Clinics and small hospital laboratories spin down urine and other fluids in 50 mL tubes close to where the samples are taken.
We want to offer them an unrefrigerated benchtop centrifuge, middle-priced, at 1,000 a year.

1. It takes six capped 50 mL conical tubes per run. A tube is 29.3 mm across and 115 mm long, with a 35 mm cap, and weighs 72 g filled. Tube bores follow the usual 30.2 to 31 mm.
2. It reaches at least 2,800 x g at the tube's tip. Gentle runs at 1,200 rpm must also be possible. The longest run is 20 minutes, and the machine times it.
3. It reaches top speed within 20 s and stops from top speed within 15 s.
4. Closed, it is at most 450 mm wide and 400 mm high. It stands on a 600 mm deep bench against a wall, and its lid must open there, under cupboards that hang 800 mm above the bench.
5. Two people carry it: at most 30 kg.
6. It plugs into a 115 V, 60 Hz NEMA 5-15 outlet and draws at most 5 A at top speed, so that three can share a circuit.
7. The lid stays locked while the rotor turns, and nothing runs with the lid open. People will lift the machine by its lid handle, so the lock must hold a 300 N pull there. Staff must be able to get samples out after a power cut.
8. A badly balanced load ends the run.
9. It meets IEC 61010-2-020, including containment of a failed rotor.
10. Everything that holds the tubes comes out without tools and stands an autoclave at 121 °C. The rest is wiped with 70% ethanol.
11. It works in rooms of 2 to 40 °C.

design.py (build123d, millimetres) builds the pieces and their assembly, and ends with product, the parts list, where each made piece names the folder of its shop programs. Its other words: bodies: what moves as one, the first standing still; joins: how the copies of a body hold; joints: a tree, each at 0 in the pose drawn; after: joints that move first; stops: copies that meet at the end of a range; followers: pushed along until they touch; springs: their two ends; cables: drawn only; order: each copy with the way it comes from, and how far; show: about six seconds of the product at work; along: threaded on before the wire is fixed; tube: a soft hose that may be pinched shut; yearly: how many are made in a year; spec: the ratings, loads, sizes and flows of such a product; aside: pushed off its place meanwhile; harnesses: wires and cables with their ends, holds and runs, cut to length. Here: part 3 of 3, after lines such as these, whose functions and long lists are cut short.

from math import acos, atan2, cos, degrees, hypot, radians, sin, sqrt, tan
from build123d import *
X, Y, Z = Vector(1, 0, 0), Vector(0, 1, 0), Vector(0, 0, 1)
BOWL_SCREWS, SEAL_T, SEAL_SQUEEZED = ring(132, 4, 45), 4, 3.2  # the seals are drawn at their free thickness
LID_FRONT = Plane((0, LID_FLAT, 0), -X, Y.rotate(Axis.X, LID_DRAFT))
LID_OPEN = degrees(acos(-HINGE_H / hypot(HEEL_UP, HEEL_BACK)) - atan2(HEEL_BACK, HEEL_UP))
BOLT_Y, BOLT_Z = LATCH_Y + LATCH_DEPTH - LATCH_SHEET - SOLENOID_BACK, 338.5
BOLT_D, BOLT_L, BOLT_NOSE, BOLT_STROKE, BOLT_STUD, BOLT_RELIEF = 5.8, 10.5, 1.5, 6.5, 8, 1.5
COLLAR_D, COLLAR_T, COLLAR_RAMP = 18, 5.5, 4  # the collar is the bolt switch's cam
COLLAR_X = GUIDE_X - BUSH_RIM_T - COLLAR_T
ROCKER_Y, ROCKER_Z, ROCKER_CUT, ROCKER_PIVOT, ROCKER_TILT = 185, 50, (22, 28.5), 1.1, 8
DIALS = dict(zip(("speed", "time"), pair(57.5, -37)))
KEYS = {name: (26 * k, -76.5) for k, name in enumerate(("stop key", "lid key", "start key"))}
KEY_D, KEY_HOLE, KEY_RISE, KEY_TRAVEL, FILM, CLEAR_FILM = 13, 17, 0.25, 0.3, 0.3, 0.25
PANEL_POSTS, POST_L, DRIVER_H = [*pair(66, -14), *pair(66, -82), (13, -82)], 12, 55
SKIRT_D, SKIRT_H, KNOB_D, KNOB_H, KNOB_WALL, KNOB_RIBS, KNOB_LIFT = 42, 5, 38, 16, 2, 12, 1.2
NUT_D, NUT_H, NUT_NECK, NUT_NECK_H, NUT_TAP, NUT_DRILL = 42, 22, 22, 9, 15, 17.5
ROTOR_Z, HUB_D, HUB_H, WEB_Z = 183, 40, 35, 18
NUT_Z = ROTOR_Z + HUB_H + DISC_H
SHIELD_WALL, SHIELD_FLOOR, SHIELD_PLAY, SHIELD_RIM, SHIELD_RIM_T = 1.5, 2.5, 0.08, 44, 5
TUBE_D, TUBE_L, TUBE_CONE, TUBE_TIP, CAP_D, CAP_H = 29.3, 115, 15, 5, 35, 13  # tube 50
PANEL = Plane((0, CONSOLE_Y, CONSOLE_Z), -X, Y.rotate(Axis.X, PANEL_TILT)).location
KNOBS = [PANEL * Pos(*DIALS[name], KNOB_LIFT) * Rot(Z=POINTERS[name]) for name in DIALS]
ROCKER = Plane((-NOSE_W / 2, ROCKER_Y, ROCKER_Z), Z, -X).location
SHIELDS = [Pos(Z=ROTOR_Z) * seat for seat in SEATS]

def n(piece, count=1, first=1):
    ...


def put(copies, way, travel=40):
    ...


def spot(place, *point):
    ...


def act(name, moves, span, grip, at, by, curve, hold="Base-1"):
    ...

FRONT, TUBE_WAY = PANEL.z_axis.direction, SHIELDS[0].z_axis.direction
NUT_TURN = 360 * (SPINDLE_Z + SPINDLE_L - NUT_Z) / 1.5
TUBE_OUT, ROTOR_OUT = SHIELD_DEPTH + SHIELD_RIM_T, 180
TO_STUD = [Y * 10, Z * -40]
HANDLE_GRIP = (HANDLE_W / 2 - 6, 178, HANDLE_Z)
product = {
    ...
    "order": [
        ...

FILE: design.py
        {"group": "controls", "steps": [
            {"put": ["Panel board-1"]}, *[put([f"Key switch-{k}", f"Key button-{k}"], FRONT) for k in (1, 2, 3)],
            *[put([f"Potentiometer-{k}", f"Potentiometer shaft-{k}"], FRONT) for k in (1, 2)]]},
        {"group": "hood", "steps": [{"put": ["Console hood-1"]}, put(["Earth stud-1"], -Y), put(n("Console nut", 4), Y, 110)]},
        {"group": "console", "steps": [
            {"put": ["Console panel-1"]}, put(n("Standoff", len(PANEL_POSTS)), FRONT), {"put": n("Cover nut", 2), "path": [Z * 3, Y * -40]},
            put(["@hood"], -Y, 110), {"put": n("Grommet"), "path": [Z * 6, Y * -60]},
            put(n("Window film"), FRONT), put(n("Overlay"), FRONT), {"put": ["@controls"], "path": [FRONT * -20, Z * -100]},
            put(n("Panel board screw", len(PANEL_POSTS)), -FRONT, 70), put(n("Knob", 2), FRONT), put(n("Knob inlay", 2), FRONT),
            *[put(n("Knob set screw", 1, k), -p.x_axis.direction, 25) for k, p in enumerate(KNOBS, 1)],
            put(["Power switch-1", "Rocker-1"], -X), put(n("Cord grip"), X),  # it goes in closed round the cord
            put(n("Fuse holder"), X), put(n("Tie mount", 2, 4), -Y)]},
        put(n("Bowl"), Z, 130),
        *[{"put": n(f"Bowl {part}", 1, k), "path": [Z * 60, Vector(p) * -0.2, Z * 170]} for part in ("seal", "bush") for k, p in enumerate(BOWL_SCREWS, 1)],
        put(n("Bowl screw", 4), Z, 230), put(n("Boot"), Z, 200),
        put(["@console"], Y, 60), *[{"put": n("Console screw", 2, k), "path": [Y * -20, Z * -80]} for k in (3, 1)],
        {"group": "solenoid", "steps": [
            {"put": ["Solenoid frame-1", "Solenoid coil-1", "Solenoid plunger-1"]}, put(n("Bolt spring"), X), put(n("Latch bolt"), X)]},
        {"group": "latch", "steps": [
            {"put": ["Latch bracket-1"]}, put(n("Latch stud", 2), Z, 60), put(n("Switch standoff", 2), -Z),
            {"put": n("Guide bush"), "path": [X * -10, Z * 30]}, put(["Lid switch-1", "Lid switch lever-1"], Z),
            put(n("Lid switch washer", 2), -Y), put(n("Lid switch screw", 2), -Y), {"put": n("Lid switch nut", 2), "path": [Y * 6, Z * 30]},
            {"put": ["@solenoid"], "path": [X * -10.8, Z * 50]}, put(n("Solenoid screw", 2), Y),
            put(["Bolt switch-1", "Bolt switch lever-1"], Z), put(n("Bolt switch screw", 2), Z)]},
        put(["@latch"], Z), *[{"put": parts, "path": [Z * -15, Y * -60, Z * 70]} for parts in (n("Backing plate"), n("Latch nut", 2))],
        put(n("Latch cover"), Y, 80), put(["Latch cover screw-1"], -X), put(["Latch cover screw-2"], X),
        put(["Plug-1", "Plug pins-1"], Z), {"put": ["Earth washer-5"], "path": TO_STUD},
        *[put([f"Earth {part}-{k}"], -Z, 110) for k in (1, 3, 4) for part in ("washer", "screw")],
        {"put": ["Earth nut-1"], "path": TO_STUD},
        {"group": "floor", "steps": [{"put": ["Bottom cover-1"]}, put(["Earth stud-2"], -Z), put(["Earth washer-6"], Z), put(["Earth nut-2"], Z)]},
        put(["@floor"], -Z), put(n("Console stop", 2), -Z), put(n("Cover screw", 2), -Z), put(n("Foot", 3), -Z), put(n("Foot screw", 3), -Z),
        put(n("Rotor"), Z, ROTOR_OUT), put(n("Disc spring"), Z, 150), put(n("Rotor nut"), Z, 150),
        *[{"put": n(piece, 1, k), "path": [p.z_axis.direction * (TUBE_OUT + 5), Z * 130]} for piece in ("Shield", "Cushion", "Tube") for k, p in enumerate(SHIELDS, 1)],
        {"group": "handle", "steps": [{"put": ["Handle-1"]}, put(n("Lid pin"), Z), put(n("Strike"), Y, 80)]},
        {"group": "cover", "steps": [
            {"put": ["Lid-1"]}, put(n("Lid bracket"), Y, 60), put(["@handle"], Y), put(n("Handle screw", 4), LID_FRONT.z_dir, 20),
            put(n("Handle washer", 4), -LID_FRONT.z_dir), put(n("Handle nut", 4), -LID_FRONT.z_dir)]},
        {**put(["@cover"], Z, 60), "aside": {copy: X * -BOLT_STROKE for copy in ("Latch bolt-1", "Solenoid plunger-1")}},
        put(n("Hinge rod"), X, 140), *[put([f"Hinge cap-{k}", f"Hinge cap washer-{k}"], way) for k, way in ((1, -X), (2, X))],
        put(n("Rating label"), -Y), put(n("Warning label"), Z),
    ],
    "show": [
        {"move": {"power": 2 * ROCKER_TILT}, "seconds": 0.3}, {"light": True, "seconds": 0.2},
        {"move": {"speed": 120, "time": 60}, "seconds": 0.7}, {"move": {"start key": KEY_TRAVEL}, "seconds": 0.2},
        {"move": {"start key": 0, "drive": 1440}, "seconds": 1, "steady": True},
        {"move": {"stop key": KEY_TRAVEL}, "seconds": 0.1}, {"move": {"stop key": 0}, "seconds": 0.3},
        {"move": {"lid key": KEY_TRAVEL, "bolt": BOLT_STROKE}, "seconds": 0.3}, {"move": {"lid key": 0, "lid": LID_OPEN}, "seconds": 1.3},
        {"move": {"drive": 1800}, "seconds": 1.3},
        {"move": {"tube": TUBE_OUT}, "seconds": 1},
    ],
    "spec": {
        "volts": 115, "watts": 300, "rpm": 4750, "rcf": 3200, "grams": 27000, "range_c": [2, 40],
        "mates": [["Shield-1", "tube 50 hole"]], "wetted": ["Tube-1"], "meets": ["water", "ethanol"],
        "acts": [
            act("switch on", "power", (0, 2 * ROCKER_TILT), "Rocker-1", spot(ROCKER, 10, 0, 6.5), ["Power switch-1"], [[0, 0], [6, 5], [10, 0], [16, 5]]),
            act("key press", "lid key", (0, KEY_TRAVEL), "Key button-2", spot(PANEL, KEYS["lid key"]), ["Key switch-2", "Overlay-1"],
                [[0, 0], [0.15, 3.2], [0.25, 2.4], [0.3, 3.9]]),
            act("lift the lid", "lid", (0, LID_OPEN), "Handle-1", HANDLE_GRIP, ["weight"], [[0, 4.4], [45, 2.9], [86, 0], [LID_OPEN, -1]]),
            act("fit the rotor", "rotor", (ROTOR_OUT, 0), "Rotor-1", (90, 0, ROTOR_Z + 58), ["weight"], [[ROTOR_OUT, -23.5], [0, -23.5]]),
            act("rotor fix", "nut", (NUT_TURN, 0), "Rotor nut-1", (0, NUT_D / 2, NUT_Z + NUT_H - 6),
                [["Rotor nut-1", "Disc spring-1"], ["Disc spring-1", "Rotor-1"]], [[NUT_TURN, 5], [96, 5], [0, 1400]], "Rotor-1"),
            act("insert a shield", "shield", (TUBE_OUT, 0), "Shield-1", spot(SHIELDS[0], 0, SHIELD_RIM / 2, SHIELD_RIM_T / 2), ["weight"], [[TUBE_OUT, -0.8], [0, -0.8]]),
            act("load a tube", "tube", (TUBE_OUT, 0), "Tube-1", spot(SHIELDS[0], 0, CAP_D / 2, 21), ["weight"], [[TUBE_OUT, -0.4], [0, -0.4]]),
            act("close the lid", "lid", (LID_OPEN, 0), "Handle-1", HANDLE_GRIP, ["weight", "Bolt spring-1", ["Strike-1", "Latch bolt-1"]],
                [[LID_OPEN, 1], [86, 0], [45, -2.9], [4, -4.4], [1.5, -0.5], [0.7, -3.5], [0, -3.9]]),
            *[act(f"set the {name}", name, (0, 150), f"Knob-{k + 1}", spot(KNOBS[k], 0, KNOB_D / 2, 11), [f"Potentiometer-{k + 1}"], [[0, 12], [150, 12]])
              for k, name in enumerate(DIALS)],
            act("tube from hole", "tube", (0, TUBE_OUT), "Tube-1", spot(SHIELDS[0], 0, CAP_D / 2, 21), ["weight", ["Tube-1", "Shield-1"]], [[0, 0.7], [TUBE_OUT, 0.6]], "Rotor-1"),
            act("release with a 2.5 mm pin", "bolt", (0, BOLT_STROKE), "Latch bolt-1", (COLLAR_X + COLLAR_T + BOLT_L, BOLT_Y, BOLT_Z), ["Bolt spring-1"],
                [[0, 1.5], [BOLT_STROKE, 2.6]]),
        ],
    },
}
